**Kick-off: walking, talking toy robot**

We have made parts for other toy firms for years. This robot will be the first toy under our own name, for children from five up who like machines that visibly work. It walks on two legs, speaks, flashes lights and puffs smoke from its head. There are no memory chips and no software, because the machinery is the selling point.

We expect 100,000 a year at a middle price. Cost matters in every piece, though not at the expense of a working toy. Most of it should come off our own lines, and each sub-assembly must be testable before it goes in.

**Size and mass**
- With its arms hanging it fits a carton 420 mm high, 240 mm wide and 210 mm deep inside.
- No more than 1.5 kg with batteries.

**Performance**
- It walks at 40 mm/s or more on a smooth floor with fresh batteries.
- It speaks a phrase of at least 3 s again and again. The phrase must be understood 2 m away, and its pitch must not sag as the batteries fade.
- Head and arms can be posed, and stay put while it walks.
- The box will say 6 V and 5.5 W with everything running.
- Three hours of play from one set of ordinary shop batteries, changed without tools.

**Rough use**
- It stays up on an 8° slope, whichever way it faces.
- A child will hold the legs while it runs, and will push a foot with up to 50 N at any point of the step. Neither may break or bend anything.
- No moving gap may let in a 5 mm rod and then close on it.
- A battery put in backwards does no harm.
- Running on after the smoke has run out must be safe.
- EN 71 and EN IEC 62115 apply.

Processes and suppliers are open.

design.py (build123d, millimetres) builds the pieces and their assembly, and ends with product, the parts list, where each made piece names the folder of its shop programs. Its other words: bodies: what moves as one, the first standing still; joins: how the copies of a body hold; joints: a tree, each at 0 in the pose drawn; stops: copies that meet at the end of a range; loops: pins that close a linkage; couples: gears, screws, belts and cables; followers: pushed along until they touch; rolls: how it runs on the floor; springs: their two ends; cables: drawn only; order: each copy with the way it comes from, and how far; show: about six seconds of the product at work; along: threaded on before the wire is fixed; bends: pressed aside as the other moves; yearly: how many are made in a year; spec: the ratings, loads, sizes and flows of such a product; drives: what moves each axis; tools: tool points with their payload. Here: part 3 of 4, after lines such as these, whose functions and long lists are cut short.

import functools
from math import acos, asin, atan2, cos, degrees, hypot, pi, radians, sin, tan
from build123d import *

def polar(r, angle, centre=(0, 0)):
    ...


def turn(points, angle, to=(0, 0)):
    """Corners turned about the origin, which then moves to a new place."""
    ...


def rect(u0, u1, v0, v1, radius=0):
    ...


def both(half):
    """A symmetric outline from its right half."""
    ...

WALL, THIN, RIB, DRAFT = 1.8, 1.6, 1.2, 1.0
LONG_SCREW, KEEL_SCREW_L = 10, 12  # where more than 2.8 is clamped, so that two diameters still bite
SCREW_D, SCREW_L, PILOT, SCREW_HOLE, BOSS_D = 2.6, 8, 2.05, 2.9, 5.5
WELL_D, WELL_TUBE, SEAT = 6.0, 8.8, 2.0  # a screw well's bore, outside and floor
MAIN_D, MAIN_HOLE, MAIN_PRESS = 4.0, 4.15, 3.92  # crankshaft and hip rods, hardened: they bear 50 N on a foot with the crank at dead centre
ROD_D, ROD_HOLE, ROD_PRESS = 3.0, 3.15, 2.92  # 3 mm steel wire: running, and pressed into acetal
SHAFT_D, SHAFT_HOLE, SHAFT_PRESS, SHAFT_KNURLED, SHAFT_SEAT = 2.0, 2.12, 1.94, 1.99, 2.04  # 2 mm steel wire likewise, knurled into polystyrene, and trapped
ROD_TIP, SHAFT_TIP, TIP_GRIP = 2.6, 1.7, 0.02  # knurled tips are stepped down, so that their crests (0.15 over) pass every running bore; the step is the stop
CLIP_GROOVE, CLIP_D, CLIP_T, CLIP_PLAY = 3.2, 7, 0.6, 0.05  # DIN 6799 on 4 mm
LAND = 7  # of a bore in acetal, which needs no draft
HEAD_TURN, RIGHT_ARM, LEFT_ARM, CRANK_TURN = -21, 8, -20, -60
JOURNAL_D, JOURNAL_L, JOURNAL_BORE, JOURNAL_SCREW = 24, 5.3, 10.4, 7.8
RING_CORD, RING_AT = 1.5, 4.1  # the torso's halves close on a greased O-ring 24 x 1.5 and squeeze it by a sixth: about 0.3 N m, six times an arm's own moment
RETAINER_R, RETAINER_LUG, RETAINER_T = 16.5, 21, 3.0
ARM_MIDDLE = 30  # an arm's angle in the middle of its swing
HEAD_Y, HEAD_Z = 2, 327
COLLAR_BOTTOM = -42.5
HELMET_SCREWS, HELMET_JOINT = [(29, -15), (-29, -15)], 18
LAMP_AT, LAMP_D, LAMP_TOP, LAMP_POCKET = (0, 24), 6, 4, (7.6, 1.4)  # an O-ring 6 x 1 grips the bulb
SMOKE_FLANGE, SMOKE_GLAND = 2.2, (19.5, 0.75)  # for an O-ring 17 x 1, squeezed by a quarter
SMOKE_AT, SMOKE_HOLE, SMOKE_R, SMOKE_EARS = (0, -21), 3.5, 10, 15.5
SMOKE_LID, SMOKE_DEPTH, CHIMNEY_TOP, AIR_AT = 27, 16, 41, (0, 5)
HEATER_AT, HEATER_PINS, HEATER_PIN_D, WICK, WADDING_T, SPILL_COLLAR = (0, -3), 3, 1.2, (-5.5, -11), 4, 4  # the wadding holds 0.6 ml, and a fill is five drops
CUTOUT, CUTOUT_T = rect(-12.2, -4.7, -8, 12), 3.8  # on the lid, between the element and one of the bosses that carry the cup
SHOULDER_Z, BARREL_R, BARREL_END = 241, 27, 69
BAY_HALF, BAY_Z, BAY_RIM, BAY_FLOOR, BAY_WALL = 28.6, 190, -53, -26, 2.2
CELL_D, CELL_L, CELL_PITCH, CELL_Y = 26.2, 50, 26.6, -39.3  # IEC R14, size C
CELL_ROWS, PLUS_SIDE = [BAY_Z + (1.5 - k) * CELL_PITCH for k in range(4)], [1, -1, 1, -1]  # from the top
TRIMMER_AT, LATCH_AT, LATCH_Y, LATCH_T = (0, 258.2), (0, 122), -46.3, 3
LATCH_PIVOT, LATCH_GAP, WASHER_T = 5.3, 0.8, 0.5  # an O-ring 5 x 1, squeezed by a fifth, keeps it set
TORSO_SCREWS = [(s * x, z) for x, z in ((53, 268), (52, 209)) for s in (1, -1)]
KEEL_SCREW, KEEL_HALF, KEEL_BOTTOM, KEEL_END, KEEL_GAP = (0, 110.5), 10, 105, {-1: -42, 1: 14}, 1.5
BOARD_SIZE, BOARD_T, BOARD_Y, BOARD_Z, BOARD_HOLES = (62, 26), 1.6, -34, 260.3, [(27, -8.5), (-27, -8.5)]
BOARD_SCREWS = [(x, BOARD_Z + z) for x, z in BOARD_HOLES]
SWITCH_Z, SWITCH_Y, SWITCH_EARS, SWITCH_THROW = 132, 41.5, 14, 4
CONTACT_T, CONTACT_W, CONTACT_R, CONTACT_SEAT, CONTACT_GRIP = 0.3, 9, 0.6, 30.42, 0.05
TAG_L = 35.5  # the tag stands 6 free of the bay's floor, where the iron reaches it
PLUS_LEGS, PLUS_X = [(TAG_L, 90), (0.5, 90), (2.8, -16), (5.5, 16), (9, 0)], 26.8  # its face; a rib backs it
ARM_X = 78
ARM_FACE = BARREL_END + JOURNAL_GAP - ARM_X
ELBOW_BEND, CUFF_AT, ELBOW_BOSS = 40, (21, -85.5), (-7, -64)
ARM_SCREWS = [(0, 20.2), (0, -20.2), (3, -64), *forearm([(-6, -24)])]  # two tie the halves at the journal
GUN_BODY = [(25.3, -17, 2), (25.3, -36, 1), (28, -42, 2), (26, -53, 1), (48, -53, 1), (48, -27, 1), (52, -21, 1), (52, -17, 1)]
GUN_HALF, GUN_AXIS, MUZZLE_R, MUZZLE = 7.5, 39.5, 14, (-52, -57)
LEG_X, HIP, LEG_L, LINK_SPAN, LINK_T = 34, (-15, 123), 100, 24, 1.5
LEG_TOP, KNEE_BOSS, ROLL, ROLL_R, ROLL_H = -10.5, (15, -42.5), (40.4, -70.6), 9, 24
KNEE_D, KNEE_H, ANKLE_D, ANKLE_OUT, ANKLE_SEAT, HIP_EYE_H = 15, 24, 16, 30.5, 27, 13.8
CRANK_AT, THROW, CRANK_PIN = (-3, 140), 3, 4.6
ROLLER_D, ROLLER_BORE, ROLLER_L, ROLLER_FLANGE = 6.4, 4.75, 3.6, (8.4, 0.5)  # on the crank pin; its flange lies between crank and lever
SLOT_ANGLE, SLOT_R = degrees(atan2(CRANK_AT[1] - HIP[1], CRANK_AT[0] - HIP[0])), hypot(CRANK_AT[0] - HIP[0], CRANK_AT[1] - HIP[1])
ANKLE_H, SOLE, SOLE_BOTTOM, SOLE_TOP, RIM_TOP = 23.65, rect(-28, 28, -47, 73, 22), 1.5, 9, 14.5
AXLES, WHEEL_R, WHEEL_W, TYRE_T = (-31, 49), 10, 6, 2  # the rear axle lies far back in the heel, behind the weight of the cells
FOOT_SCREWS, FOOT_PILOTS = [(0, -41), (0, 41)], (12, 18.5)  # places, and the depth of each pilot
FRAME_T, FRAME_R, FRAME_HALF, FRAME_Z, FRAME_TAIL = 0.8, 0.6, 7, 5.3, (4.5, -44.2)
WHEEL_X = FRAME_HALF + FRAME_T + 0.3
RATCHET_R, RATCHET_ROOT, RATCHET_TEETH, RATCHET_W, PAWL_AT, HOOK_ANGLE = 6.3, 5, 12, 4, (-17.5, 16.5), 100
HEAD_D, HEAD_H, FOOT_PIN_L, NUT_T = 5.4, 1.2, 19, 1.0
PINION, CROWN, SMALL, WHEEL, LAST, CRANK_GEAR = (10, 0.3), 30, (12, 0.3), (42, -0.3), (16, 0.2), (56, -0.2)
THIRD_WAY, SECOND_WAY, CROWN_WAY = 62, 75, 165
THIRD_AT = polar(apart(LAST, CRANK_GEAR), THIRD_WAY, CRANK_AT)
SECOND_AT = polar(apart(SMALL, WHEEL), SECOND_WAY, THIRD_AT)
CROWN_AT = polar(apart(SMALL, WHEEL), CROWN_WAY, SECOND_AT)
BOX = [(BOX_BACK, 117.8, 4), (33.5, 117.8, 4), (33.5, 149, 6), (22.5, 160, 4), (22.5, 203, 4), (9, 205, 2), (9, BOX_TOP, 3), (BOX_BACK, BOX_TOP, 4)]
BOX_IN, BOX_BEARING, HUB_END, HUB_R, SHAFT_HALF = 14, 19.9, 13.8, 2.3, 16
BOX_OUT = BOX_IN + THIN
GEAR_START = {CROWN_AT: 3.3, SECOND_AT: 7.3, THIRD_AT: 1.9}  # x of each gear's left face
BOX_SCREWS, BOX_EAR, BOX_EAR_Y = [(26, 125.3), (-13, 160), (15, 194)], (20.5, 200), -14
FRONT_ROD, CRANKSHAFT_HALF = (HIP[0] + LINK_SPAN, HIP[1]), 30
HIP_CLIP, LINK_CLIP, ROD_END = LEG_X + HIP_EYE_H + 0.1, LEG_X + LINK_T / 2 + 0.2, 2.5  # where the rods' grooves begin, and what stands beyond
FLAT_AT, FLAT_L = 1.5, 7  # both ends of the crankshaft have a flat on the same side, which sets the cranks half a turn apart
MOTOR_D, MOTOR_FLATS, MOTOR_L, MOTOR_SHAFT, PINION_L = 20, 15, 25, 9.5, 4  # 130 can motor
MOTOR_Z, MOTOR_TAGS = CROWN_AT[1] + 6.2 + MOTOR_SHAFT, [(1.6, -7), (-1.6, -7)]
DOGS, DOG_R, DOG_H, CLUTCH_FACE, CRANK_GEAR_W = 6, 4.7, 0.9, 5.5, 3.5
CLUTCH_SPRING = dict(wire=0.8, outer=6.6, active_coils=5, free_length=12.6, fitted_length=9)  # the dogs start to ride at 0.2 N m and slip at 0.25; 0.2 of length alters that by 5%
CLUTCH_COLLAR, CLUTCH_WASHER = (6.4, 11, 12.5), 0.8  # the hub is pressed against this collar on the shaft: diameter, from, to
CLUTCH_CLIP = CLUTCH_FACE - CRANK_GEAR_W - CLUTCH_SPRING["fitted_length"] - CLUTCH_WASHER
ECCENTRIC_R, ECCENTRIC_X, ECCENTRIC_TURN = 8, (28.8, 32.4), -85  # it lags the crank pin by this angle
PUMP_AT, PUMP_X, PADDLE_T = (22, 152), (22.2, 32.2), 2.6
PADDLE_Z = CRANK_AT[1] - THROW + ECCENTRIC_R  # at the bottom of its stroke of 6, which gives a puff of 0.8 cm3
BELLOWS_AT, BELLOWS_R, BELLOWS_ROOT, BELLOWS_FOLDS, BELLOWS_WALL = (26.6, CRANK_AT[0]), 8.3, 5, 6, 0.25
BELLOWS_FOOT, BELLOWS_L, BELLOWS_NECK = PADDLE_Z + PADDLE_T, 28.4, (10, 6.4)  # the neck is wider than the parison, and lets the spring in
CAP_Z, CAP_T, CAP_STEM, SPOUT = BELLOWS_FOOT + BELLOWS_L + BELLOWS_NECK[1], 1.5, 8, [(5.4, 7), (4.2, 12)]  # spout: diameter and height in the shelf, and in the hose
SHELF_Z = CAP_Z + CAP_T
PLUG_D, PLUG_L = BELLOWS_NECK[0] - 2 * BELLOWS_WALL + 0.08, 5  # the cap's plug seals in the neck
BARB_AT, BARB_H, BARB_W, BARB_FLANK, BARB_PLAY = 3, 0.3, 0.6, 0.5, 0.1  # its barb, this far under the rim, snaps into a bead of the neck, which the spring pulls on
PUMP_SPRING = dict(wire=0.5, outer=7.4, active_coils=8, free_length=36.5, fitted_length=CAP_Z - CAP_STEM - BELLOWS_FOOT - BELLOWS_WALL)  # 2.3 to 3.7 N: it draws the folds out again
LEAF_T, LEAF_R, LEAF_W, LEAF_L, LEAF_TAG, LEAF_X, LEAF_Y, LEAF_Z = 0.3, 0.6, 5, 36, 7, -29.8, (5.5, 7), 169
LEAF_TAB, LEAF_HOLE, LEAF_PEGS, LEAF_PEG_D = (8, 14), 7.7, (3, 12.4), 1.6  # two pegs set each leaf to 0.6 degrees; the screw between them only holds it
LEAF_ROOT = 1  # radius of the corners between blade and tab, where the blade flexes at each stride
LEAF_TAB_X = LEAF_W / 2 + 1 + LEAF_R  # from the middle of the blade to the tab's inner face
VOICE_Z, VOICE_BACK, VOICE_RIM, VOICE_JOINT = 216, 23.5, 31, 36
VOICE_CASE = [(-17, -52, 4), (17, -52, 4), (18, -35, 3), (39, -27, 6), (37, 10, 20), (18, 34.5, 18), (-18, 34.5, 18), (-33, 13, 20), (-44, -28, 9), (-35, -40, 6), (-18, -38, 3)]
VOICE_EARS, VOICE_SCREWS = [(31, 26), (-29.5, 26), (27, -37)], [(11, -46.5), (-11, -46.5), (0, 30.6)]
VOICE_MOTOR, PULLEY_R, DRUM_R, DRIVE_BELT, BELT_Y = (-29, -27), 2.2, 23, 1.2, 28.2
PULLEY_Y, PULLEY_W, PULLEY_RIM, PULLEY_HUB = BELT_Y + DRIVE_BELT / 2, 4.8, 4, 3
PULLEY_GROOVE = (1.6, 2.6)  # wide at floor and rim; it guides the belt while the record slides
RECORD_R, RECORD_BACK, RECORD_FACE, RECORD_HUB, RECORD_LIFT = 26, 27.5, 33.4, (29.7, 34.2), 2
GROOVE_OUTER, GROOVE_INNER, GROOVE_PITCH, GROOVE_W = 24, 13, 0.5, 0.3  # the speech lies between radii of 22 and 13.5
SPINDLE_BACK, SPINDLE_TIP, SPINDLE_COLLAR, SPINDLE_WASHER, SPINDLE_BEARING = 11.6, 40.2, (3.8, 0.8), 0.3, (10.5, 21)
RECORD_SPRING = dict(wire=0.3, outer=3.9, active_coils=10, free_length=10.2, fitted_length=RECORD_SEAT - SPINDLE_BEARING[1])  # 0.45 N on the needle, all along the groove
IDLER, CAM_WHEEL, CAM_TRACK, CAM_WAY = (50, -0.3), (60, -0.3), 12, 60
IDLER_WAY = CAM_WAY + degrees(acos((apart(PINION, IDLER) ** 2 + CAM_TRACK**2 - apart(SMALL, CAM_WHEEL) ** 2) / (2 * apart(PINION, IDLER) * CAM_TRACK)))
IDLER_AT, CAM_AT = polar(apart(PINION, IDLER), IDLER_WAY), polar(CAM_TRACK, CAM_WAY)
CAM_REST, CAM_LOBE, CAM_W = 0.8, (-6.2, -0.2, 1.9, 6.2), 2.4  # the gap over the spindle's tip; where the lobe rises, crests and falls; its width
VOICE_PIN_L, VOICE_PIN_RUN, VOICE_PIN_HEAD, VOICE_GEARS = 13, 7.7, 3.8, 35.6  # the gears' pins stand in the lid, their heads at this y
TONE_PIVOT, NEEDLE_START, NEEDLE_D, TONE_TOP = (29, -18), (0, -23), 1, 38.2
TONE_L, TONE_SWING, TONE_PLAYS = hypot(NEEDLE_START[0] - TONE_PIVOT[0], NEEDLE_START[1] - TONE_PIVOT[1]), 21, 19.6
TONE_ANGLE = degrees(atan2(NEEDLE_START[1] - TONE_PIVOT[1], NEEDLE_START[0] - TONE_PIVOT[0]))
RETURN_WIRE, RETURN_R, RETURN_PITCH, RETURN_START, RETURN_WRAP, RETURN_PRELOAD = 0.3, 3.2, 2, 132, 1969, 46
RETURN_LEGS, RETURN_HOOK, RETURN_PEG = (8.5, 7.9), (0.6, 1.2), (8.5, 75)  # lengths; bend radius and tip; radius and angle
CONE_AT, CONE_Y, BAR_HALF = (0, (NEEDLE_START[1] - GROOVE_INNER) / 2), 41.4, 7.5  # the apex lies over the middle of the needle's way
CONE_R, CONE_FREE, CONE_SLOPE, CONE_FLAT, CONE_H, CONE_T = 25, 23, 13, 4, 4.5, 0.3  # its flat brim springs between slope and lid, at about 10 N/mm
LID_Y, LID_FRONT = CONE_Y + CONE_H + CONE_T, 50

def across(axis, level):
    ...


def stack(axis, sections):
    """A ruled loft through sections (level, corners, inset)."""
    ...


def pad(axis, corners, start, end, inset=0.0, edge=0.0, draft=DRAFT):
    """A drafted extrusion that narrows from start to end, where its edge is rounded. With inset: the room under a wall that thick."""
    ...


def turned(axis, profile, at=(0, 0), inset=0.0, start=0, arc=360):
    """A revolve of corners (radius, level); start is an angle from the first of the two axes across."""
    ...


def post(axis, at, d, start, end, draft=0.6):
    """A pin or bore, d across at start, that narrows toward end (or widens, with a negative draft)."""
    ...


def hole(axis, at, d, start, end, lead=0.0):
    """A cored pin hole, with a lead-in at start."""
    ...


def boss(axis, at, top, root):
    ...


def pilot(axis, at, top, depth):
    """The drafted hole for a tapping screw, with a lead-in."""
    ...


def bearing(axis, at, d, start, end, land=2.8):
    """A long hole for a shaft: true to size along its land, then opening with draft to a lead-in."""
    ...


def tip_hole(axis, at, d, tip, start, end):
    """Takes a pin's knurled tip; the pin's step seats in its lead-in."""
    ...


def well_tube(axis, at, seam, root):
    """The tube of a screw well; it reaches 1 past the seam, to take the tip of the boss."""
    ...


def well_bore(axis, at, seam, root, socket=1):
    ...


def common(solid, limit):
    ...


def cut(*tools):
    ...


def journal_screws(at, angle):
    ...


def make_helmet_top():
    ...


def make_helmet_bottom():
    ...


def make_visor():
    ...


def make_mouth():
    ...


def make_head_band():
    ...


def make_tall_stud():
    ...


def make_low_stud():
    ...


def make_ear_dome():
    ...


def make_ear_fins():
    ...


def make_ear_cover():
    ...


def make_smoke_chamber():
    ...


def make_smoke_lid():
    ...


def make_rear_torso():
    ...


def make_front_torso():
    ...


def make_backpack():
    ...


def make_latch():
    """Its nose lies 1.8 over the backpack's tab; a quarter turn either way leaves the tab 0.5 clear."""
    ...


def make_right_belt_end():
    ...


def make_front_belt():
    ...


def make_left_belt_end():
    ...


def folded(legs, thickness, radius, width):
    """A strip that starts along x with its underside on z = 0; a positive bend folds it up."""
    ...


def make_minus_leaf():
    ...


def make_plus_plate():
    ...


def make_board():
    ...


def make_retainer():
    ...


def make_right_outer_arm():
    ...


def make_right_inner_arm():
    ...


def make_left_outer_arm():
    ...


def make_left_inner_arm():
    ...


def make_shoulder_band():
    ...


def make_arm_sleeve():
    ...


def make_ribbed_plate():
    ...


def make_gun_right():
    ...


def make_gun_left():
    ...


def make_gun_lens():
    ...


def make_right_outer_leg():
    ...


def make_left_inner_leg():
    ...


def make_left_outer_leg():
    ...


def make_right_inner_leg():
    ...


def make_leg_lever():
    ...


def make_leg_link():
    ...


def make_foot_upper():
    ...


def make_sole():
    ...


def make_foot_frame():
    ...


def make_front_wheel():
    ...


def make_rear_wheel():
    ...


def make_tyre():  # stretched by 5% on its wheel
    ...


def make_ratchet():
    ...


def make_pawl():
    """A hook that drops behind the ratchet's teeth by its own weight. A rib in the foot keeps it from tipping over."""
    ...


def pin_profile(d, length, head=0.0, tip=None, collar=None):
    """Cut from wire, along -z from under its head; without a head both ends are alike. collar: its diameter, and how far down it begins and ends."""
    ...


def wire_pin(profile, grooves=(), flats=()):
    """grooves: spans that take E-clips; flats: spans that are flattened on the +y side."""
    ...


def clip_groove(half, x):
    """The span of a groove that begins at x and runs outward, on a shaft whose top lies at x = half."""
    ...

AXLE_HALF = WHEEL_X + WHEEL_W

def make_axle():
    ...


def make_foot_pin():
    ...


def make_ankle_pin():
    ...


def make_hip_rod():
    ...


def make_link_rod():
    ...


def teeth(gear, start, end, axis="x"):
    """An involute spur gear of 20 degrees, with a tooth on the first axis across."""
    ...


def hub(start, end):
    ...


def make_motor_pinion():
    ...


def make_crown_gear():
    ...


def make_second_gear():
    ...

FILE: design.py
def make_third_gear():
    with BuildPart() as gear:
        add([teeth(LAST, GEAR_START[THIRD_AT], 7.6), teeth(WHEEL, 7.6, 10.1), hub(10.1, HUB_END)])
        cut(bearing("x", (0, 0), SHAFT_HOLE, GEAR_START[THIRD_AT], HUB_END, LAND))
    return gear.part


def dogs(grow):
    """The clutch's ramps, which ride out of their pockets when the legs are held."""
    sizes = ((CLUTCH_FACE + 0.1, 1.1), (CLUTCH_FACE - DOG_H, 0.5))
    return [stack("x", [(x - grow, turn(rect(DOG_R - 1, DOG_R + 1, -w, w), 360 * k / DOGS), -grow) for x, w in sizes]) for k in range(DOGS)]


def make_crank_gear():
    with BuildPart() as gear:
        add(teeth(CRANK_GEAR, CLUTCH_FACE - CRANK_GEAR_W, CLUTCH_FACE))
        cut(*dogs(0.03), hole("x", (0, 0), MAIN_HOLE, CLUTCH_FACE, 0, 0.3))
    return gear.part


def make_clutch_hub():
    with BuildPart() as clutch:
        add([post("x", (0, 0), 8, CLUTCH_FACE + 1, CLUTCH_COLLAR[1]), hole("x", (0, 0), 12.4, CLUTCH_FACE, CLUTCH_FACE + 2), *dogs(0)])
        cut(hole("x", (0, 0), MAIN_PRESS, CLUTCH_COLLAR[1], CLUTCH_FACE - 1, 0.3))
    return clutch.part


def make_crank():
    """It is pressed on until the shaft's end meets the floor of its bore, which leaves 0.2 to the gearbox."""
    x0, x1 = ECCENTRIC_X
    flat = pad("x", rect(-MAIN_D, MAIN_D, FLAT_AT - (MAIN_D - MAIN_PRESS) / 2, MAIN_D), CRANKSHAFT_HALF + 1, CRANKSHAFT_HALF - FLAT_L + 0.5, draft=0)
    with BuildPart() as crank:
        add([post("x", (0, 0), 8, x0, BOX_BEARING + 0.2), post("x", polar(THROW, ECCENTRIC_TURN), 2 * ECCENTRIC_R, x1, x0, 0.5), post("x", (THROW, 0), CRANK_PIN, x1, LEG_X + 2.5, 0.5)])
        cut(bearing("x", (0, 0), MAIN_PRESS, CRANKSHAFT_HALF, BOX_BEARING + 0.2, LAND).cut(flat))
    return crank.part


ROLLER = [(ROLLER_BORE / 2, 0), (ROLLER_FLANGE[0] / 2, 0), (ROLLER_FLANGE[0] / 2, ROLLER_FLANGE[1]), (ROLLER_D / 2, ROLLER_FLANGE[1]), (ROLLER_D / 2, ROLLER_L - 0.3), (ROLLER_D / 2 - 0.3, ROLLER_L), (ROLLER_BORE / 2, ROLLER_L)]
CRANKSHAFT = pin_profile(MAIN_D, 2 * CRANKSHAFT_HALF, collar=(CLUTCH_COLLAR[0], CRANKSHAFT_HALF - CLUTCH_COLLAR[2], CRANKSHAFT_HALF - CLUTCH_COLLAR[1]))
CRANKSHAFT_GROOVE, CRANKSHAFT_FLATS = clip_groove(CRANKSHAFT_HALF, CLUTCH_CLIP), [(-FLAT_L, 0), (-2 * CRANKSHAFT_HALF, FLAT_L - 2 * CRANKSHAFT_HALF)]
GEAR_SHAFT = pin_profile(SHAFT_D, 2 * SHAFT_HALF)


def make_crank_roller():
    with BuildPart() as roller:
        add(turned("z", ROLLER))
    return roller.part


def make_crankshaft():
    return wire_pin(CRANKSHAFT, [CRANKSHAFT_GROOVE], CRANKSHAFT_FLATS)


def make_gear_shaft():
    return wire_pin(GEAR_SHAFT)


def motor_can(grow, start, end, axis="z", at=(0, 0), draft=0):
    flats = rect(at[0] - MOTOR_FLATS / 2 - grow, at[0] + MOTOR_FLATS / 2 + grow, at[1] - 20, at[1] + 20)
    return common(post(axis, at, MOTOR_D + 2 * grow, start, end, draft), pad(axis, flats, start, end, draft=draft))


LEAF_SCREWS = [((LEAF_Y[0] - LEAF_HOLE, LEAF_Z), LEAF_X + LEAF_TAB_X + LEAF_T), ((LEAF_Y[1] + LEAF_HOLE, LEAF_Z), LEAF_X - LEAF_TAB_X)]  # place, top of its post


def gearbox_half(side):
    motor, wall, out = (0, CROWN_AT[0]), side * BOX_IN, side * BOX_OUT
    rib = lambda z0, z1: pad("x", rect(-22, 8, z0, z1), out, 0, draft=0.6)
    outside = [post("x", at, 8.8, wall, side * end) for at, end in ((CRANK_AT, BOX_BEARING), (HIP, LEG_X - HIP_EYE_H - 0.1), (FRONT_ROD, LEG_X - LINK_T / 2 - 0.2))]
    ear = pad("x", rect(BOX_EAR_Y, BOX_EAR_Y + SEAT, BOX_EAR[1] - 5, BOX_EAR[1] + 5), wall, side * (BOX_EAR[0] + 4), draft=0.5)
    foot = pad("x", rect(-KEEL_GAP, KEEL_GAP, KEEL_BOTTOM + 1.9, BOX[0][1] + 1), 0, side * 4.8, draft=0.5)
    with BuildPart() as half:
        add(pad("x", BOX, 0, out, edge=1.5))
        add([*outside, ear, foot, *(post("x", at, 5, wall, side * (SHAFT_HALF + 1.8), 3) for at in GEAR_START)])
        kept = [rib(MOTOR_Z - 1.7, MOTOR_Z + 0.05), rib(MOTOR_Z + 5, MOTOR_Z + 6.6), rib(MOTOR_Z + 18, MOTOR_Z + 19.6), rib(MOTOR_Z + MOTOR_L, MOTOR_Z + 30)]
        if side > 0:
            kept += [well_tube("x", at, 1, out) for at in BOX_SCREWS]
            add([post("x", PUMP_AT, 7, wall, PUMP_X[0] - 0.2), pad("x", rect(BELLOWS_AT[1] - 8, BELLOWS_AT[1] + 8, SHELF_Z - 0.1, SHELF_Z + 2.3), wall, BELLOWS_AT[0] + 7, draft=0.5)])
        else:
            kept += [boss("x", at, 1, out) for at in BOX_SCREWS] + [post("x", at, 2 * HUB_R, x - 0.2, out, -0.6) for at, x in GEAR_START.items()]
            for ((y, z), top), along in zip(LEAF_SCREWS, (-1, 1)):
                pegs = sorted(y + along * (height - LEAF_HOLE) for height in LEAF_PEGS)
                add([boss("x", (y, z), top, wall), pad("x", rect(pegs[0] - 1.2, pegs[1] + 1.2, z - 1.1, z + 1.1), top, wall, draft=-0.6), *(post("x", (at, z), LEAF_PEG_D, top, top - 1.4, 2) for at in pegs)])
        cut(pad("x", BOX, 0, out, THIN).cut(*kept))
        cut(motor_can(0.02, MOTOR_Z, MOTOR_Z + MOTOR_L + 0.1, at=motor), hole("z", motor, 6.2, MOTOR_Z - 3, MOTOR_Z), hole("z", motor, 10.3, MOTOR_Z + MOTOR_L, MOTOR_Z + 31))
        cut(pad("x", rect(motor[1] + 4, motor[1] + 10, MOTOR_Z + 24, MOTOR_Z + 31), 0, side * 3))  # for the motor's wires
        cut(hole("y", KEEL_SCREW, SCREW_HOLE, -2, 2), pad("y", rect(*sorted((side * (BOX_EAR[0] - 1.5), side * 30)), BOX_EAR[1] - 1.5, BOX_EAR[1] + 1.5, 1.4), BOX_EAR_Y - 1, BOX_EAR_Y + 3, draft=0))
        cut(*(bearing("x", at, MAIN_HOLE, side * end, side * 10) for at, end in ((CRANK_AT, BOX_BEARING), (HIP, LEG_X - HIP_EYE_H - 0.1), (FRONT_ROD, LEG_X - LINK_T / 2 - 0.2))))
        if side > 0:
            cut(*(well_bore("x", at, 1, 20) for at in BOX_SCREWS), *(hole("x", at, SHAFT_SEAT, wall, SHAFT_HALF + 0.3, 0.3) for at in GEAR_START))
            cut(tip_hole("x", PUMP_AT, ROD_D, ROD_TIP, PUMP_X[0] - 0.2, BOX_IN - 1), pad("z", rect(BELLOWS_AT[0] - 2.8, 45, BELLOWS_AT[1] - 2.8, BELLOWS_AT[1] + 2.8, 2.7), SHELF_Z - 1, SHELF_Z + 3, draft=0))
        else:
            add([boss("x", at, 1, 0) for at in BOX_SCREWS] + [post("x", at, 2 * HUB_R, x - 0.2, 0, -0.6) for at, x in GEAR_START.items() if x > 0])
            cut(*(pilot("x", at, 1, -14) for at in BOX_SCREWS), *(pilot("x", at, top, -14 - top) for at, top in LEAF_SCREWS))
            cut(*(bearing("x", at, SHAFT_SEAT, -SHAFT_HALF, x - 0.2) for at, x in GEAR_START.items()))
    return half.part


def make_gearbox_right():
    return gearbox_half(1)


def make_gearbox_left():
    return gearbox_half(-1)


def make_pump_lever():
    under, reach = PADDLE_Z - PUMP_AT[1] - 0.02, BELLOWS_AT[1] - BELLOWS_R - PUMP_AT[0]
    side = [(3.4, under, 2), (3.4, 3.4, 3.2), (-3.4, 3.4, 3.2), (-3.4, under + PADDLE_T, 1), (reach, under + PADDLE_T, 0.6), (reach, under, 0.6)]
    with BuildPart() as lever:
        add(pad("x", side, PUMP_X[1], PUMP_X[0], draft=0.55))
        cut(bearing("x", (0, 0), ROD_HOLE, PUMP_X[1], PUMP_X[0], LAND))
    return lever.part


PUMP_PIN = pin_profile(ROD_D, PUMP_X[1] + 0.2 - BOX_IN, HEAD_D, (ROD_TIP, PUMP_X[0] - 0.2 - BOX_IN))


def make_pump_pin():
    return wire_pin(PUMP_PIN)


def barb(r, rim, play=0.0):
    """Corners, from below, of the ring that locks cap and neck together."""
    crest, middle = BARB_W / 2 + play, rim - BARB_AT
    return [(r, middle - crest - BARB_FLANK - play), (r + BARB_H + play, middle - crest), (r + BARB_H + play, middle + crest), (r, middle + crest + BARB_FLANK + play)]


def bellows_skin(inset=0.0, longer=0.0):
    pitch, neck, top = (BELLOWS_L - 1.6) / (BELLOWS_FOLDS - 1), BELLOWS_NECK[0] / 2, BELLOWS_L + BELLOWS_NECK[1] + longer
    folds = [p for k in range(BELLOWS_FOLDS - 1) for p in ((BELLOWS_ROOT - 0.8, 0.8 + (k + 0.5) * pitch, 0.7), (BELLOWS_R + 0.8, 0.8 + (k + 1) * pitch, 0.7))][:-1]
    bead = barb(neck, BELLOWS_L + BELLOWS_NECK[1], BARB_PLAY)
    return turned("z", [(0, 0), (BELLOWS_R + 2, 0, 0.9), *folds, (BELLOWS_R + 2, BELLOWS_L, 0.9), (neck, BELLOWS_L, 0.3), *bead, (neck, top), (0, top)], inset=inset)


def make_bellows():
    with BuildPart() as bellows:
        add(bellows_skin())
        cut(bellows_skin(BELLOWS_WALL, 2))
    return bellows.part


def make_bellows_cap():
    """Snaps into the bellows' neck; its stem seats the spring, which holds it up against the shelf."""
    r, stem = PLUG_D / 2, PUMP_SPRING["outer"]
    plug = [(0, -BELLOWS_NECK[1]), (stem / 2 + 0.3, -BELLOWS_NECK[1]), (r, -PLUG_L), *barb(r, 0), (r, -1), (r - 0.1, CAP_T), (0, CAP_T)]
    with BuildPart() as cap:
        add([turned("z", plug), *(post("z", (0, 0), d, CAP_T, height, DRAFT) for d, height in SPOUT)])
        add([post("z", (0, 0), stem + 0.2, 0, -CAP_STEM, DRAFT), post("z", (0, 0), stem - 2 * PUMP_SPRING["wire"] - 0.2, -CAP_STEM, -CAP_STEM - 2, 5)])
        cut(post("z", (0, 0), 1.7, SPOUT[1][1], 0, -0.6), post("z", (0, 0), 2.8, SPOUT[0][1] - 1.5, -CAP_STEM - 2, -DRAFT))
    return cap.part


def make_lamp_leaf():
    """The blade lies on z = 0 and runs along -y from its solder tag; its tab is folded up beside it."""
    side, half = LEAF_W / 2, LEAF_TAB[0] / 2
    root = [(side, -half, LEAF_ROOT), (side + LEAF_ROOT, -half), (side + LEAF_ROOT, half), (side, half, LEAF_ROOT)]
    with BuildPart() as leaf:
        add(folded([(LEAF_W + 1, 90), (LEAF_TAB[1], 0)], LEAF_T, LEAF_R, LEAF_TAB[0]).translate((-side, 0, 0)))
        add(pad("z", [(-side, -LEAF_L, 1), (side, -LEAF_L, 1), *root, (side, LEAF_TAG, 1), (-side, LEAF_TAG, 1)], 0, LEAF_T, draft=0))
        cut(hole("x", (0, LEAF_HOLE), SCREW_HOLE, 0, 10), *(hole("x", (0, z), LEAF_PEG_D + 0.05, 0, 10) for z in LEAF_PEGS), hole("z", (0, LEAF_TAG - 1.8), 1.6, -1, 1))
    return leaf.part

# ---- Voice unit
def make_voice_case():
    floor, pivot_top, (back, seat) = VOICE_BACK + THIN, TONE_TOP + 0.1 - VOICE_PIN_RUN, SPINDLE_BEARING
    stop = degrees(asin(2.75 / 5.5))  # the tone arm's tail, 3 wide, meets pegs of 2.5
    stops = [polar(5.5, TONE_ANGLE + 180 + a, TONE_PIVOT) for a in (stop + 0.3, -TONE_SWING - stop - 0.3)]
    with BuildPart() as case:
        add(pad("y", VOICE_CASE, VOICE_RIM, VOICE_BACK))
        add([pad("y", turn(rect(-7, 3.6, -3.6, 3.6, 3), degrees(atan2(z, x)), (x, z)), VOICE_RIM, VOICE_RIM - THIN) for x, z in VOICE_EARS])
        add([post("y", (0, 0), 5.4, floor, back), post("y", (0, 0), 7.6, floor, seat - THIN), motor_can(WALL, VOICE_BACK + 0.5, VOICE_BACK - 8, "y", VOICE_MOTOR, DRAFT)])
        cut(pad("y", VOICE_CASE, VOICE_RIM, VOICE_BACK, THIN))
        add([boss("y", at, VOICE_JOINT, floor) for at in VOICE_SCREWS])
        add([post("y", at, d, top, floor, -0.6) for at, d, top in ((TONE_PIVOT, 5, pivot_top), *((at, 2.5, TONE_TOP) for at in stops))])
        add(post("y", polar(RETURN_PEG[0], TONE_ANGLE - RETURN_PEG[1], TONE_PIVOT), 2.5, floor + 2, floor, -0.6))
        cut(motor_can(-0.03, VOICE_BACK, VOICE_BACK - 3, "y", VOICE_MOTOR), motor_can(0.04, VOICE_BACK - 3, VOICE_BACK - 9, "y", VOICE_MOTOR, -DRAFT))
        cut(hole("y", VOICE_MOTOR, 6.2, 20, 27), *(pilot("y", at, VOICE_JOINT, -10.5) for at in VOICE_SCREWS), *(hole("y", at, SCREW_HOLE, 25, 33) for at in VOICE_EARS))
        cut(bearing("y", (0, 0), SHAFT_HOLE, seat, back, LAND), post("y", (0, 0), RECORD_SPRING["outer"] + 0.3, seat, floor + 1, -2))
        cut(tip_hole("y", TONE_PIVOT, SHAFT_D, SHAFT_TIP, pivot_top, VOICE_BACK))
    return case.part


def make_voice_lid():
    """Holds the cone by its rim and the cam's gears on their pins. Its sockets find the case's bosses."""
    front, gears = LID_Y + THIN, VOICE_GEARS + VOICE_PIN_RUN
    with BuildPart() as lid:
        add([post("y", CONE_AT, 2 * (CONE_R + 1.3), LID_Y, front, DRAFT), post("y", CONE_AT, 2 * (CONE_FREE + THIN), front, LID_FRONT, DRAFT)])
        add([pad("y", corners, LID_Y, front) for corners in (rect(-16.5, 16.5, -52, -30, 5), both([(18, -5), (18, 12, 6), (6, 36.2, 6)]))])
        add([*(well_tube("y", at, VOICE_JOINT, LID_Y) for at in VOICE_SCREWS), *(post("y", at, 5, LID_Y, end) for at in (IDLER_AT, CAM_AT) for end in (gears, LID_FRONT))])
        cut(post("y", CONE_AT, 2 * CONE_FREE, LID_Y, LID_FRONT + 1, -DRAFT), *(well_bore("y", at, VOICE_JOINT, LID_FRONT) for at in VOICE_SCREWS))
        cut(*(tip_hole("y", at, SHAFT_D, SHAFT_TIP, gears, LID_FRONT) for at in (IDLER_AT, CAM_AT)))
    return lid.part


def groove():
    """A spiral of half circles, which runs out into a deeper ring. The speech is cut into its depth on the mould's stamper, by some 0.01"""
    def section(r, bottom, depth):
        edge = bottom + depth + 0.05
        return [(r - edge, RECORD_FACE + 0.05), *dict.fromkeys((r + s * bottom, RECORD_FACE - depth) for s in (-1, 1)), (r + edge, RECORD_FACE + 0.05)]

    step, count = GROOVE_PITCH / 2, round(2 * (GROOVE_OUTER - GROOVE_INNER) / GROOVE_PITCH)
    halves = [turned("y", section(GROOVE_OUTER - (k + 0.5) * step, 0, GROOVE_W / 2), (0, step / 2 * (1 if k % 2 else -1)), start=180 * k - 90, arc=180) for k in range(count)]
    return [*halves, turned("y", section(GROOVE_INNER - 0.2, 0.25, GROOVE_W / 2 + 0.05))]


def make_record():
    with BuildPart() as record:
        add([hole("y", (0, 0), 2 * RECORD_R, RECORD_FACE - THIN, RECORD_FACE), hole("y", (0, 0), 5.4, RECORD_HUB[0], RECORD_FACE), hole("y", (0, 0), 3.8, RECORD_FACE, RECORD_HUB[1])])
        add(turned("y", [(DRUM_R - RIB, RECORD_BACK), (DRUM_R - 0.03, RECORD_BACK), (DRUM_R + 0.06, RECORD_FACE - 1), (DRUM_R - RIB - 0.09, RECORD_FACE - 1)]))
        cut(hole("y", (0, 0), SHAFT_KNURLED, *RECORD_HUB, 0.2), *groove())
    return record.part


SPINDLE = pin_profile(SHAFT_D, SPINDLE_TIP - SPINDLE_BACK, collar=(SPINDLE_COLLAR[0], SPINDLE_TIP - RECORD_HUB[0], SPINDLE_TIP - RECORD_HUB[0] + SPINDLE_COLLAR[1]))


def make_spindle():
    return wire_pin(SPINDLE)


def make_idler_gear():
    back, end = VOICE_GEARS - HEAD_H, VOICE_GEARS + VOICE_PIN_RUN - 0.1
    with BuildPart() as gear:
        add([teeth(IDLER, back, back + 2.5, "y"), teeth(SMALL, back + 2.5, end, "y")])
        cut(hole("y", (0, 0), VOICE_PIN_HEAD + 0.4, back, VOICE_GEARS + 0.1), hole("y", (0, 0), SHAFT_HOLE, end, back, 0.2))
    return gear.part


def make_cam_wheel():
    """Its lobe lies along x. It pushes the record 2 off the needle, of which the play of spindle, tone arm and wheel can take 1.1."""
    face, crest, end = SPINDLE_TIP + CAM_REST, SPINDLE_TIP - RECORD_LIFT, VOICE_GEARS + VOICE_PIN_RUN - 0.1
    track = turned("y", rect(CAM_TRACK - CAM_W / 2, CAM_TRACK + CAM_W / 2, crest - 1, face + 0.5), start=180)
    with BuildPart() as wheel:
        add([teeth(CAM_WHEEL, face, end - 0.2, "y"), *(post("y", (0, 0), 2 * HUB_R, face + 1, tip) for tip in (VOICE_GEARS + 0.1, end))])
        add(common(track, pad("x", list(zip((face, crest, crest, face), CAM_LOBE)), 0, 2 * CAM_TRACK, draft=0)))
        cut(hole("y", (0, 0), SHAFT_HOLE, VOICE_GEARS + 0.1, end, 0.2))
    return wheel.part


def pulley_bore():
    return hole("y", (0, 0), SHAFT_PRESS, PULLEY_Y - PULLEY_W / 2, PULLEY_Y + PULLEY_W / 2, 0.2)


def make_motor_pulley():
    half = [(PULLEY_R, PULLEY_GROOVE[0] / 2), (PULLEY_RIM, PULLEY_GROOVE[1] / 2), (PULLEY_RIM, PULLEY_W / 2 - 0.1), (PULLEY_HUB / 2, PULLEY_W / 2), (0, PULLEY_W / 2)]
    with BuildPart() as pulley:
        add(turned("y", [*((r, PULLEY_Y - y) for r, y in half[::-1]), *((r, PULLEY_Y + y) for r, y in half)]))
        cut(pulley_bore())
    return pulley.part


def make_tone_arm():
    """Along x from its pivot. Its tip slides along the sound bar as the groove leads it in; once the record draws back, its spring takes it to the rim."""
    foot = TONE_TOP + 0.2 - VOICE_PIN_RUN
    with BuildPart() as arm:
        add([pad("y", rect(-7, TONE_L, -1.5, 1.5, 1), TONE_TOP - 2, TONE_TOP, draft=0), post("y", (0, 0), 5.4, TONE_TOP, foot), post("y", (TONE_L, 0), 3.8, TONE_TOP, TONE_TOP - 3)])
        cut(hole("y", (0, 0), SHAFT_HOLE, TONE_TOP, foot, 0.2), hole("y", (TONE_L, 0), NEEDLE_D + 0.06, TONE_TOP - 3, TONE_TOP - 1))
    return arm.part


def make_sound_bar():
    """Cemented to the cone's apex; its edge lies straight over the needle."""
    with BuildPart() as bar:
        add([hole("y", (0, 0), 2 * CONE_FLAT, CONE_Y - 1, CONE_Y), pad("y", rect(-0.7, 0.7, -BAR_HALF, BAR_HALF, 0.6), CONE_Y - 0.5, TONE_TOP)])
    return bar.part


CONE_PROFILE = [(0, 0), (CONE_FLAT, 0), (CONE_SLOPE, CONE_H), (CONE_R, CONE_H)]


def make_cone():
    with BuildPart() as cone:
        add(turned("z", [*CONE_PROFILE, *((r, z + CONE_T) for r, z in CONE_PROFILE[::-1])]))
    return cone.part


VOICE_PIN = pin_profile(SHAFT_D, VOICE_PIN_L, VOICE_PIN_HEAD, (SHAFT_TIP, VOICE_PIN_L - VOICE_PIN_RUN))


def make_voice_pin():
    return wire_pin(VOICE_PIN)


def coil(spring):
    with BuildPart() as tube:
        add(turned("z", rect(spring["outer"] / 2 - spring["wire"], spring["outer"] / 2, 0, spring["fitted_length"])))
    return tube.part


RETURN_FOOT = Vector(*polar(RETURN_LEGS[0], RETURN_START - 90, polar(RETURN_R, RETURN_START)), 0)


def make_return_spring():
    """Along z from the case's floor. One leg lies against a peg; the other passes under the tone arm and hooks its side."""
    rise, (bend, tip), up = RETURN_PITCH * RETURN_WRAP / 360, RETURN_HOOK, Vector(0, 0, 1)
    coils = Edge.make_helix(RETURN_PITCH, rise, RETURN_R).rotate(Axis.Z, RETURN_START)
    heading = Vector(*polar(1, RETURN_START + RETURN_WRAP + 90))
    knee = coils @ 1 + heading * RETURN_LEGS[1]
    hook = Edge.make_tangent_arc(knee, heading, knee + (heading + up) * bend)
    path = Wire([Edge.make_line(RETURN_FOOT, coils @ 0), coils, Edge.make_line(coils @ 1, knee), hook, Edge.make_line(hook @ 1, hook @ 1 + up * tip)])
    with BuildPart() as spring:
        with BuildSketch(Plane(path @ 0, z_dir=path % 0)):
            Circle(RETURN_WIRE / 2)
        sweep(path=path, transition=Transition.TRANSFORMED)
    return spring.part


def make_clutch_spring():
    return coil(CLUTCH_SPRING)


def make_record_spring():
    return coil(RECORD_SPRING)


def make_pump_spring():
    return coil(PUMP_SPRING)


# ---- Bought parts
def make_screw(length=SCREW_L):
    r = SCREW_D / 2
    return turned("z", [(0, -length), (0.25, -length), (r, 2.08 - length), (r, 0), (2.45, 0), (2.45, 1.25), (1.65, 2.16), (0, 2.16)])


def make_washer(bore, outside, thickness):
    return turned("z", rect(bore / 2, outside / 2, 0, thickness))


def make_o_ring(bore=5, cord=1):
    return Solid.make_torus((bore + cord) / 2, cord / 2)


def make_clip():
    with BuildPart() as clip:
        add(make_washer(CLIP_GROOVE, CLIP_D, CLIP_T))
        cut(pad("z", [(0, -1.45), (CLIP_D, -1.45), (CLIP_D, 1.45), (0, 1.45)], -1, 1, draft=0))
    return clip.part


def make_motor():
    with BuildPart() as motor:
        add([motor_can(0, -MOTOR_L, 0), hole("z", (0, 0), 6, 0, 1.6), hole("z", (0, 0), 10, -MOTOR_L - 2, -MOTOR_L)])
        add([pad("z", rect(x - 0.7, x + 0.7, y - 0.2, y + 0.2), -MOTOR_L, -MOTOR_L - 2.5, draft=0) for x, y in MOTOR_TAGS])
        cut(hole("z", (0, 0), SHAFT_D + 0.06, 2, -MOTOR_L), hole("z", (0, 0), 12.4, -3.8, -18.2))
    return motor.part


def make_rotor():
    return turned("z", [(0, MOTOR_SHAFT), (0.8, MOTOR_SHAFT), (1, MOTOR_SHAFT - 0.2), (1, -4), (6, -4), (6, -18), (1, -18), (1, 0.2 - MOTOR_L), (0, 0.2 - MOTOR_L)])


def make_cell():
    return turned("z", [(0, 0), (CELL_D / 2, 0, 0.8), (CELL_D / 2, CELL_L - 1.5, 0.8), (3.5, CELL_L - 1.5), (3.5, CELL_L), (0, CELL_L)])


def make_push_nut():
    d = ROD_D
    return turned("z", [(d / 2 - 0.02, 0), (d + 0.5, 0), (d + 0.5, 0.4), (d / 2 + 0.4, NUT_T), (d / 2 - 0.02, NUT_T)])


def make_bulb():
    return turned("z", [(0, -7), (LAMP_D / 2, -7), (LAMP_D / 2, 2), (4.5, 7, 4), (4.5, 14, 4.2), (0, 14)])


def make_led():
    with BuildPart() as led:
        add([turned("z", [(0, 0), (2.9, 0), (2.9, 1), (2.5, 1), (2.5, 8.6, 2.4), (0, 8.6)]), pad("z", rect(-1.5, 1.5, -0.25, 0.25), -4, 0, draft=0)])
    return led.part


def make_heater():
    """Its pins are cemented into the lid with silicone, so that the cup has no hole under the oil. The wire is wound on the top of the wick, whose cool foot dips into the wadding.
    Run dry, its 1.5 W would bring the cup to about 100 C; the cut-out on the lid opens at 75."""
    with BuildPart() as heater:
        add([pad("z", rect(-3.8, 3.8, -1.6, 1.6, 1.5), *WICK, draft=0), *(hole("z", (s * HEATER_PINS, 0), HEATER_PIN_D, WICK[0], THIN + 4) for s in (1, -1))])
    return heater.part


def make_wadding():
    with BuildPart() as wadding:
        add(hole("z", (0, 0), 2 * (SMOKE_R - THIN) - 0.5, 0, WADDING_T))
        cut(hole("z", AIR_AT, 4.2, -1, WADDING_T + 1))
    return wadding.part


def make_cutout():
    return pad("z", CUTOUT, 0, CUTOUT_T, draft=0)


def make_switch():
    with BuildPart() as switch:
        add([pad("z", rect(-17.5, 17.5, -5, 5, 2), -1, 0, draft=0), pad("z", rect(-10, 10, -5, 5), -7, -1, draft=0), *(pad("z", rect(x - 1, x + 1, 5, 9), -6.5, -6, draft=0) for x in (-5, 5))])
        cut(pad("z", rect(-4.5 - SWITCH_THROW / 2, 4.5 + SWITCH_THROW / 2, -3.1, 3.1), -4.1, -1, draft=0), pad("z", rect(-2.6 - SWITCH_THROW / 2, 2.6 + SWITCH_THROW / 2, -2.1, 2.1), -2, 1, draft=0))
        cut(*(hole("z", (s * SWITCH_EARS, 0), SCREW_HOLE, 1, -2) for s in (1, -1)))
    return switch.part


def make_slider():
    with BuildPart() as slider:
        add([pad("z", rect(-4.5, 4.5, -3, 3), -4, -1.1, draft=0), pad("z", rect(-2.5, 2.5, -2, 2), -1.1, 13, draft=0)])
    return slider.part


def make_needle():
    tip = RECORD_FACE - GROOVE_W / 2 + 0.05
    return turned("y", [(0, tip), (0.05, tip), (NEEDLE_D / 2, RECORD_FACE + 0.9), (NEEDLE_D / 2, TONE_TOP - 1), (0, TONE_TOP - 1)])


def make_drive_belt():
    def loop(grow):
        big, small = DRUM_R + grow, PULLEY_R + grow
        way, lean = degrees(atan2(*VOICE_MOTOR[::-1])), degrees(acos((DRUM_R - PULLEY_R) / hypot(*VOICE_MOTOR)))
        a, b = [polar(big, way + t) for t in (lean, 180, -lean)], [polar(small, way + t, VOICE_MOTOR) for t in (-lean, 0, lean)]
        return across("y", BELT_Y) * Wire([Edge.make_three_point_arc(*a), Edge.make_line(a[2], b[0]), Edge.make_three_point_arc(*b), Edge.make_line(b[2], a[0])])

    return Solid.extrude(Face(loop(DRIVE_BELT), [loop(0)]), (0, DRIVE_BELT, 0))


# ---- Places
def facing(origin, z_dir, x_dir=None):
    return Plane(origin, z_dir=z_dir, x_dir=x_dir or ((0, 1, 0) if z_dir[0] else (1, 0, 0))).location


def on_x(x, at, way=1):
    return facing((x, *at), (way, 0, 0))


def on_y(y, at, way=1):
    return facing((at[0], y, at[1]), (0, way, 0), (-way, 0, 0))


def spindle(at, angle, x=0):
    return Pos(x, *at) * Rot(angle, 0, 0)


def meshing(angle, driver, follower, way):
    """The angle of a gear that lies in that direction from its driver."""
    return way + 180 + (180 - (angle - way) * driver[0]) / follower[0]


SIDES, ROUND, OVER = (1, -1), Rot(0, 0, 180), Rot(180, 0, 0)
hands = {1: Location(), -1: ROUND}
neck = Pos(0, 0, HEAD_Z) * Rot(0, 0, HEAD_TURN)
head = neck * Pos(0, HEAD_Y, 0)
smoke = head * Pos(*SMOKE_AT, SMOKE_LID - THIN)
ARM_ANGLE = {1: RIGHT_ARM, -1: LEFT_ARM}
arm = {s: spindle((0, SHOULDER_Z), ARM_ANGLE[s], s * ARM_X) for s in SIDES}
gun = arm[1] * spindle(CUFF_AT, ELBOW_BEND)
journals = [neck * facing((0, 0, COLLAR_BOTTOM), (0, 0, -1), (0, -1, 0)), *(arm[s] * facing((s * ARM_FACE, 0, 0), (-s, 0, 0), (0, *polar(1, 180 - ARM_MIDDLE))) for s in SIDES)]

CRANK_ANGLE = SLOT_ANGLE + CRANK_TURN
PIN_AT = {s: polar(s * THROW, CRANK_ANGLE, CRANK_AT) for s in SIDES}
LEG_ANGLE = {s: degrees(atan2(PIN_AT[s][1] - HIP[1], PIN_AT[s][0] - HIP[0])) - SLOT_ANGLE for s in SIDES}
ANKLE_AT = {s: polar(LEG_L, LEG_ANGLE[s] - 90, HIP) for s in SIDES}
leg = {s: spindle(HIP, LEG_ANGLE[s], s * LEG_X) for s in SIDES}
foot = {s: Pos(s * LEG_X, ANKLE_AT[s][0], ANKLE_AT[s][1] - ANKLE_H) for s in SIDES}
wheels = lambda y: [foot[s] * Pos(0, y, WHEEL_R) * hands[side] * Pos(WHEEL_X, 0, 0) for s in SIDES for side in SIDES]
FOOT_PINS = [(LINK_SPAN, ANKLE_H), PAWL_AT]

THIRD_ANGLE = meshing(CRANK_ANGLE, CRANK_GEAR, LAST, THIRD_WAY)
SECOND_ANGLE = meshing(THIRD_ANGLE, WHEEL, SMALL, SECOND_WAY)
CROWN_ANGLE = meshing(SECOND_ANGLE, WHEEL, SMALL, CROWN_WAY)
PINION_ANGLE = (180 - (CROWN_ANGLE - 90) * CROWN) / PINION[0]
IDLER_ANGLE = meshing(0, PINION, IDLER, IDLER_WAY)
CAM_TOOTH = meshing(IDLER_ANGLE, SMALL, CAM_WHEEL, degrees(atan2(CAM_AT[1] - IDLER_AT[1], CAM_AT[0] - IDLER_AT[0])))
CAM_LANDED = CAM_WAY + 180 - degrees(asin(CAM_LOBE[-1] / CAM_TRACK))  # the lobe has just left the spindle
CAM_ANGLE = CAM_LANDED - (CAM_LANDED - CAM_TOOTH) % (360 / CAM_WHEEL[0])
crank = spindle(CRANK_AT, CRANK_ANGLE)
walk_motor = Pos(0, CROWN_AT[0], MOTOR_Z) * OVER
leaves = [facing((LEAF_X, y, LEAF_Z), (0, -s, 0), (s, 0, 0)) for y, s in zip(LEAF_Y, SIDES)]
voice = Pos(0, 0, VOICE_Z)
voice_motor = voice * on_y(VOICE_BACK, VOICE_MOTOR)
in_voice = lambda at, angle=0: voice * Pos(at[0], 0, at[1]) * Rot(0, -angle, 0)
tone_arm = in_voice(TONE_PIVOT, TONE_ANGLE)
VOICE_PINS = [(TONE_TOP + 0.1, TONE_PIVOT, 1), (VOICE_GEARS, IDLER_AT, -1), (VOICE_GEARS, CAM_AT, -1)]
return_spring = tone_arm * Pos(0, VOICE_BACK + THIN + RETURN_WIRE / 2, 0) * Rot(-90, 0, 0)
switch, board = on_y(SWITCH_Y, (0, SWITCH_Z)), on_y(BOARD_Y, (0, BOARD_Z))
TAG_X, TAG_Y = CONTACT_SEAT - CONTACT_GRIP + CONTACT_T, BAY_RIM + TAG_L
contact_place = lambda s, z: facing((s * TAG_X, TAG_Y, z), (-s, 0, 0), (0, -1, 0))

if __name__ == "__main__":
    screw, nut, foot_pin, voice_pin, cell = make_screw(), make_push_nut(), make_foot_pin(), make_voice_pin(), make_cell()
    ear_dome, ear_fins, ear_cover, ring, retainer = make_ear_dome(), make_ear_fins(), make_ear_cover(), make_o_ring(JOURNAL_D, RING_CORD), make_retainer()
    band, plate, lever, link, upper, sole, frame = make_shoulder_band(), make_ribbed_plate(), make_leg_lever(), make_leg_link(), make_foot_upper(), make_sole(), make_foot_frame()
    front_wheel, rear_wheel, tyre, ratchet, pawl, axle, ankle_pin = make_front_wheel(), make_rear_wheel(), make_tyre(), make_ratchet(), make_pawl(), make_axle(), make_ankle_pin()
    roller, shaft, crank_disc, leaf, minus, plus, motor, rotor = make_crank_roller(), make_gear_shaft(), make_crank(), make_lamp_leaf(), make_minus_leaf(), make_plus_plate(), make_motor(), make_rotor()
    long_screw, clip, pinion, frame_side = make_screw(LONG_SCREW), make_clip(), make_motor_pinion(), FRAME_HALF + FRAME_T
    assembly = Compound(children=[
        Location() * make_rear_torso(),  # Rear torso-1
        Location() * make_front_torso(),  # Front torso-1
        Location() * make_backpack(),  # Backpack-1
        Pos(LATCH_AT[0], LATCH_Y, LATCH_AT[1]) * make_latch(),  # Latch-1
        on_y(LATCH_Y + LATCH_GAP / 2, LATCH_AT) * make_o_ring(5),  # Latch ring-1
        on_y(LATCH_Y - LATCH_T, LATCH_AT, -1) * make_washer(3.2, 7, WASHER_T),  # Latch washer-1
        on_y(LATCH_Y - LATCH_T - WASHER_T, LATCH_AT, -1) * screw,  # Latch screw-1
        Location() * make_front_belt(),  # Front belt-1
        Location() * make_right_belt_end(),  # Right belt end-1
        Location() * make_left_belt_end(),  # Left belt end-1
        *[on_y(-1 - SEAT, at, -1) * screw for at in TORSO_SCREWS],  # Torso screw
        on_y(-KEEL_GAP - SEAT, KEEL_SCREW, -1) * make_screw(KEEL_SCREW_L),  # Keel screw-1
        *[contact_place(s, z) * plus for s, z in zip(PLUS_SIDE, CELL_ROWS)],  # Plus plate
        *[contact_place(-s, z) * minus for s, z in zip(PLUS_SIDE, CELL_ROWS)],  # Minus leaf
        *[on_x(s * (PLUS_X - CELL_L), (CELL_Y, z), s) * cell for s, z in zip(PLUS_SIDE, CELL_ROWS)],  # Cell
        board * make_board(),  # Board-1
        *[on_y(BOARD_Y + BOARD_T, at) * screw for at in BOARD_SCREWS],  # Board screw
        switch * make_switch(),  # Switch-1
        switch * Pos(-SWITCH_THROW / 2, 0, 0) * make_slider(),  # Switch slider-1
        *[on_y(SWITCH_Y - 1, (s * SWITCH_EARS, SWITCH_Z), -1) * screw for s in SIDES],  # Switch screw
        head * make_helmet_top(),  # Helmet top-1
        head * make_helmet_bottom(),  # Helmet bottom-1
        *[head * Pos(*at, HELMET_JOINT - SEAT) * OVER * screw for at in HELMET_SCREWS],  # Helmet screw
        head * make_visor(),  # Visor-1
        head * make_mouth(),  # Mouth-1
        head * make_head_band(),  # Head band-1
        head * make_low_stud(),  # Low stud-1
        head * ROUND * make_tall_stud(),  # Tall stud-1
        *[head * hands[s] * ear_dome for s in SIDES],  # Ear dome
        *[head * hands[s] * ear_fins for s in SIDES],  # Ear fins
        *[head * hands[s] * ear_cover for s in SIDES],  # Ear cover
        head * Pos(*LAMP_AT, LAMP_TOP) * make_bulb(),  # Visor bulb-1
        head * Pos(*LAMP_AT, LAMP_TOP - LAMP_POCKET[1] + 0.5) * make_o_ring(LAMP_D),  # Bulb ring-1
        smoke * Pos(0, 0, -SMOKE_GLAND[1] / 2) * make_o_ring(17),  # Smoke seal-1
        smoke * make_smoke_chamber(),  # Smoke chamber-1
        smoke * make_smoke_lid(),  # Smoke lid-1
        smoke * Pos(*HEATER_AT, 0) * make_heater(),  # Smoke heater-1
        smoke * Pos(0, 0, THIN - SMOKE_DEPTH) * make_wadding(),  # Smoke wadding-1
        smoke * Pos(0, 0, THIN) * make_cutout(),  # Smoke cutout-1
        *[smoke * Pos(s * SMOKE_EARS, 0, -SMOKE_FLANGE) * OVER * long_screw for s in SIDES],  # Smoke screw
        *[place * Pos(0, 0, RING_AT) * ring for place in journals],  # Friction ring
        *[place * Pos(0, 0, JOURNAL_L) * retainer for place in journals],  # Retainer
        *[place * Pos(*at, JOURNAL_L + RETAINER_T) * long_screw for place in journals for at in journal_screws((0, 0), 0)],  # Retainer screw
        arm[1] * make_right_outer_arm(),  # Right outer arm-1
        arm[1] * make_right_inner_arm(),  # Right inner arm-1
        arm[-1] * make_left_outer_arm(),  # Left outer arm-1
        arm[-1] * make_left_inner_arm(),  # Left inner arm-1
        *[arm[s] * on_x(-s * (1 + SEAT), at, -s) * screw for s in SIDES for at in ARM_SCREWS],  # Arm screw
        *[arm[s] * hands[s] * band for s in SIDES],  # Shoulder band
        *[arm[s] * hands[s] * plate for s in SIDES],  # Ribbed plate
        arm[1] * make_arm_sleeve(),  # Arm sleeve-1
        gun * make_gun_right(),  # Gun right-1
        gun * make_gun_left(),  # Gun left-1
        gun * Pos(0, GUN_AXIS, GUN_BODY[0][1]) * make_gun_lens(),  # Gun lens-1
        gun * Pos(0, GUN_AXIS, GUN_BODY[0][1] - 4) * make_led(),  # Gun lamp-1
        leg[1] * make_right_outer_leg(),  # Right outer leg-1
        leg[1] * make_right_inner_leg(),  # Right inner leg-1
        leg[-1] * make_left_outer_leg(),  # Left outer leg-1
        leg[-1] * make_left_inner_leg(),  # Left inner leg-1
        *[leg[s] * on_x(s * (LINK_T / 2 + SEAT), KNEE_BOSS, s) * long_screw for s in SIDES],  # Leg screw
        *[leg[s] * on_x(-LINK_T / 2, (0, 0)) * lever for s in SIDES],  # Leg lever
        *[Pos(0, LINK_SPAN, 0) * leg[s] * on_x(-LINK_T / 2, (0, 0)) * link for s in SIDES],  # Leg link
        *[leg[s] * on_x(s * ANKLE_SEAT, (0, -LEG_L), s) * ankle_pin for s in SIDES],  # Ankle pin
        *[foot[s] * upper for s in SIDES],  # Foot upper
        *[foot[s] * sole for s in SIDES],  # Sole
        *[foot[s] * frame for s in SIDES],  # Foot frame
        *[foot[s] * Pos(*at, FRAME_Z - THIN) * OVER * screw for s in SIDES for at in FOOT_SCREWS],  # Foot screw
        *[foot[s] * on_x(frame_side, at) * foot_pin for s in SIDES for at in FOOT_PINS],  # Foot pin
        *[foot[s] * on_x(-frame_side, at, -1) * nut for s in SIDES for at in FOOT_PINS],  # Foot nut
        *[foot[s] * on_x(AXLE_HALF, (y, WHEEL_R)) * axle for s in SIDES for y in AXLES],  # Axle
        *[place * rear_wheel for place in wheels(AXLES[0])],  # Rear wheel
        *[place * tyre for place in wheels(AXLES[0])],  # Tyre
        *[place * front_wheel for place in wheels(AXLES[1])],  # Front wheel
        *[foot[s] * Pos(0, AXLES[0], WHEEL_R) * ratchet for s in SIDES],  # Ratchet
        *[foot[s] * Pos(0, *PAWL_AT) * pawl for s in SIDES],  # Pawl
        on_x(HIP_CLIP + ROD_END, HIP) * make_hip_rod(),  # Hip rod-1
        on_x(LINK_CLIP + ROD_END, FRONT_ROD) * make_link_rod(),  # Link rod-1
        *[facing((s * x, *at), (s, 0, 0), (0, mouth, 0)) * clip for at, x, mouth in ((HIP, HIP_CLIP, 1), (FRONT_ROD, LINK_CLIP, -1)) for s in SIDES],  # Hip clip
        Location() * make_gearbox_left(),  # Gearbox left-1
        Location() * make_gearbox_right(),  # Gearbox right-1
        *[on_x(1 + SEAT, at) * screw for at in BOX_SCREWS],  # Gearbox screw
        *[on_y(BOX_EAR_Y + SEAT, (s * BOX_EAR[0], BOX_EAR[1])) * screw for s in SIDES],  # Mounting screw
        *[on_x(SHAFT_HALF, at) * shaft for at in GEAR_START],  # Gear shaft
        walk_motor * motor,  # Walk motor-1
        walk_motor * rotor,  # Walk rotor-1
        Pos(0, CROWN_AT[0], MOTOR_Z - MOTOR_SHAFT) * Rot(0, 0, PINION_ANGLE) * pinion,  # Motor pinion-1
        spindle(CROWN_AT, CROWN_ANGLE) * make_crown_gear(),  # Crown gear-1
        spindle(SECOND_AT, SECOND_ANGLE) * make_second_gear(),  # Second gear-1
        spindle(THIRD_AT, THIRD_ANGLE) * make_third_gear(),  # Third gear-1
        crank * on_x(CRANKSHAFT_HALF, (0, 0)) * make_crankshaft(),  # Crankshaft-1
        crank * make_clutch_hub(),  # Clutch hub-1
        crank * make_crank_gear(),  # Crank gear-1
        on_x(CLUTCH_CLIP + CLUTCH_WASHER, CRANK_AT) * make_clutch_spring(),  # Clutch spring-1
        on_x(CLUTCH_CLIP, CRANK_AT) * make_washer(4.3, 9, CLUTCH_WASHER),  # Clutch washer-1
        on_x(CLUTCH_CLIP - CLIP_T, CRANK_AT) * clip,  # Clutch clip-1
        *[crank * hands[s] * crank_disc for s in SIDES],  # Crank

        *[on_x(s * (ECCENTRIC_X[1] + 0.1), PIN_AT[s], s) * roller for s in SIDES],  # Crank roller
        Pos(0, *PUMP_AT) * make_pump_lever(),  # Pump lever-1
        on_x(PUMP_X[1] + 0.2, PUMP_AT) * make_pump_pin(),  # Pump pin-1
        Pos(*BELLOWS_AT, BELLOWS_FOOT) * make_bellows(),  # Bellows-1
        Pos(*BELLOWS_AT, BELLOWS_FOOT + BELLOWS_WALL) * make_pump_spring(),  # Pump spring-1
        Pos(*BELLOWS_AT, CAP_Z) * make_bellows_cap(),  # Bellows cap-1
        *[place * leaf for place in leaves],  # Lamp leaf
        *[on_x(top - LEAF_T, at, -1) * screw for at, top in LEAF_SCREWS],  # Leaf screw
        voice * make_voice_case(),  # Voice case-1
        voice * make_voice_lid(),  # Voice lid-1
        *[voice * on_y(VOICE_JOINT + SEAT, at) * screw for at in VOICE_SCREWS],  # Lid screw
        *[voice * on_y(VOICE_RIM - THIN, at, -1) * screw for at in VOICE_EARS],  # Voice screw
        voice_motor * motor,  # Voice motor-1
        voice_motor * rotor,  # Voice rotor-1
        in_voice(VOICE_MOTOR) * make_motor_pulley(),  # Motor pulley-1
        voice * make_drive_belt(),  # Drive belt-1
        voice * make_record(),  # Record-1
        voice * on_y(SPINDLE_TIP, (0, 0)) * make_spindle(),  # Spindle-1
        voice * on_y(RECORD_HUB[1], (0, 0)) * pinion,  # Motor pinion-2
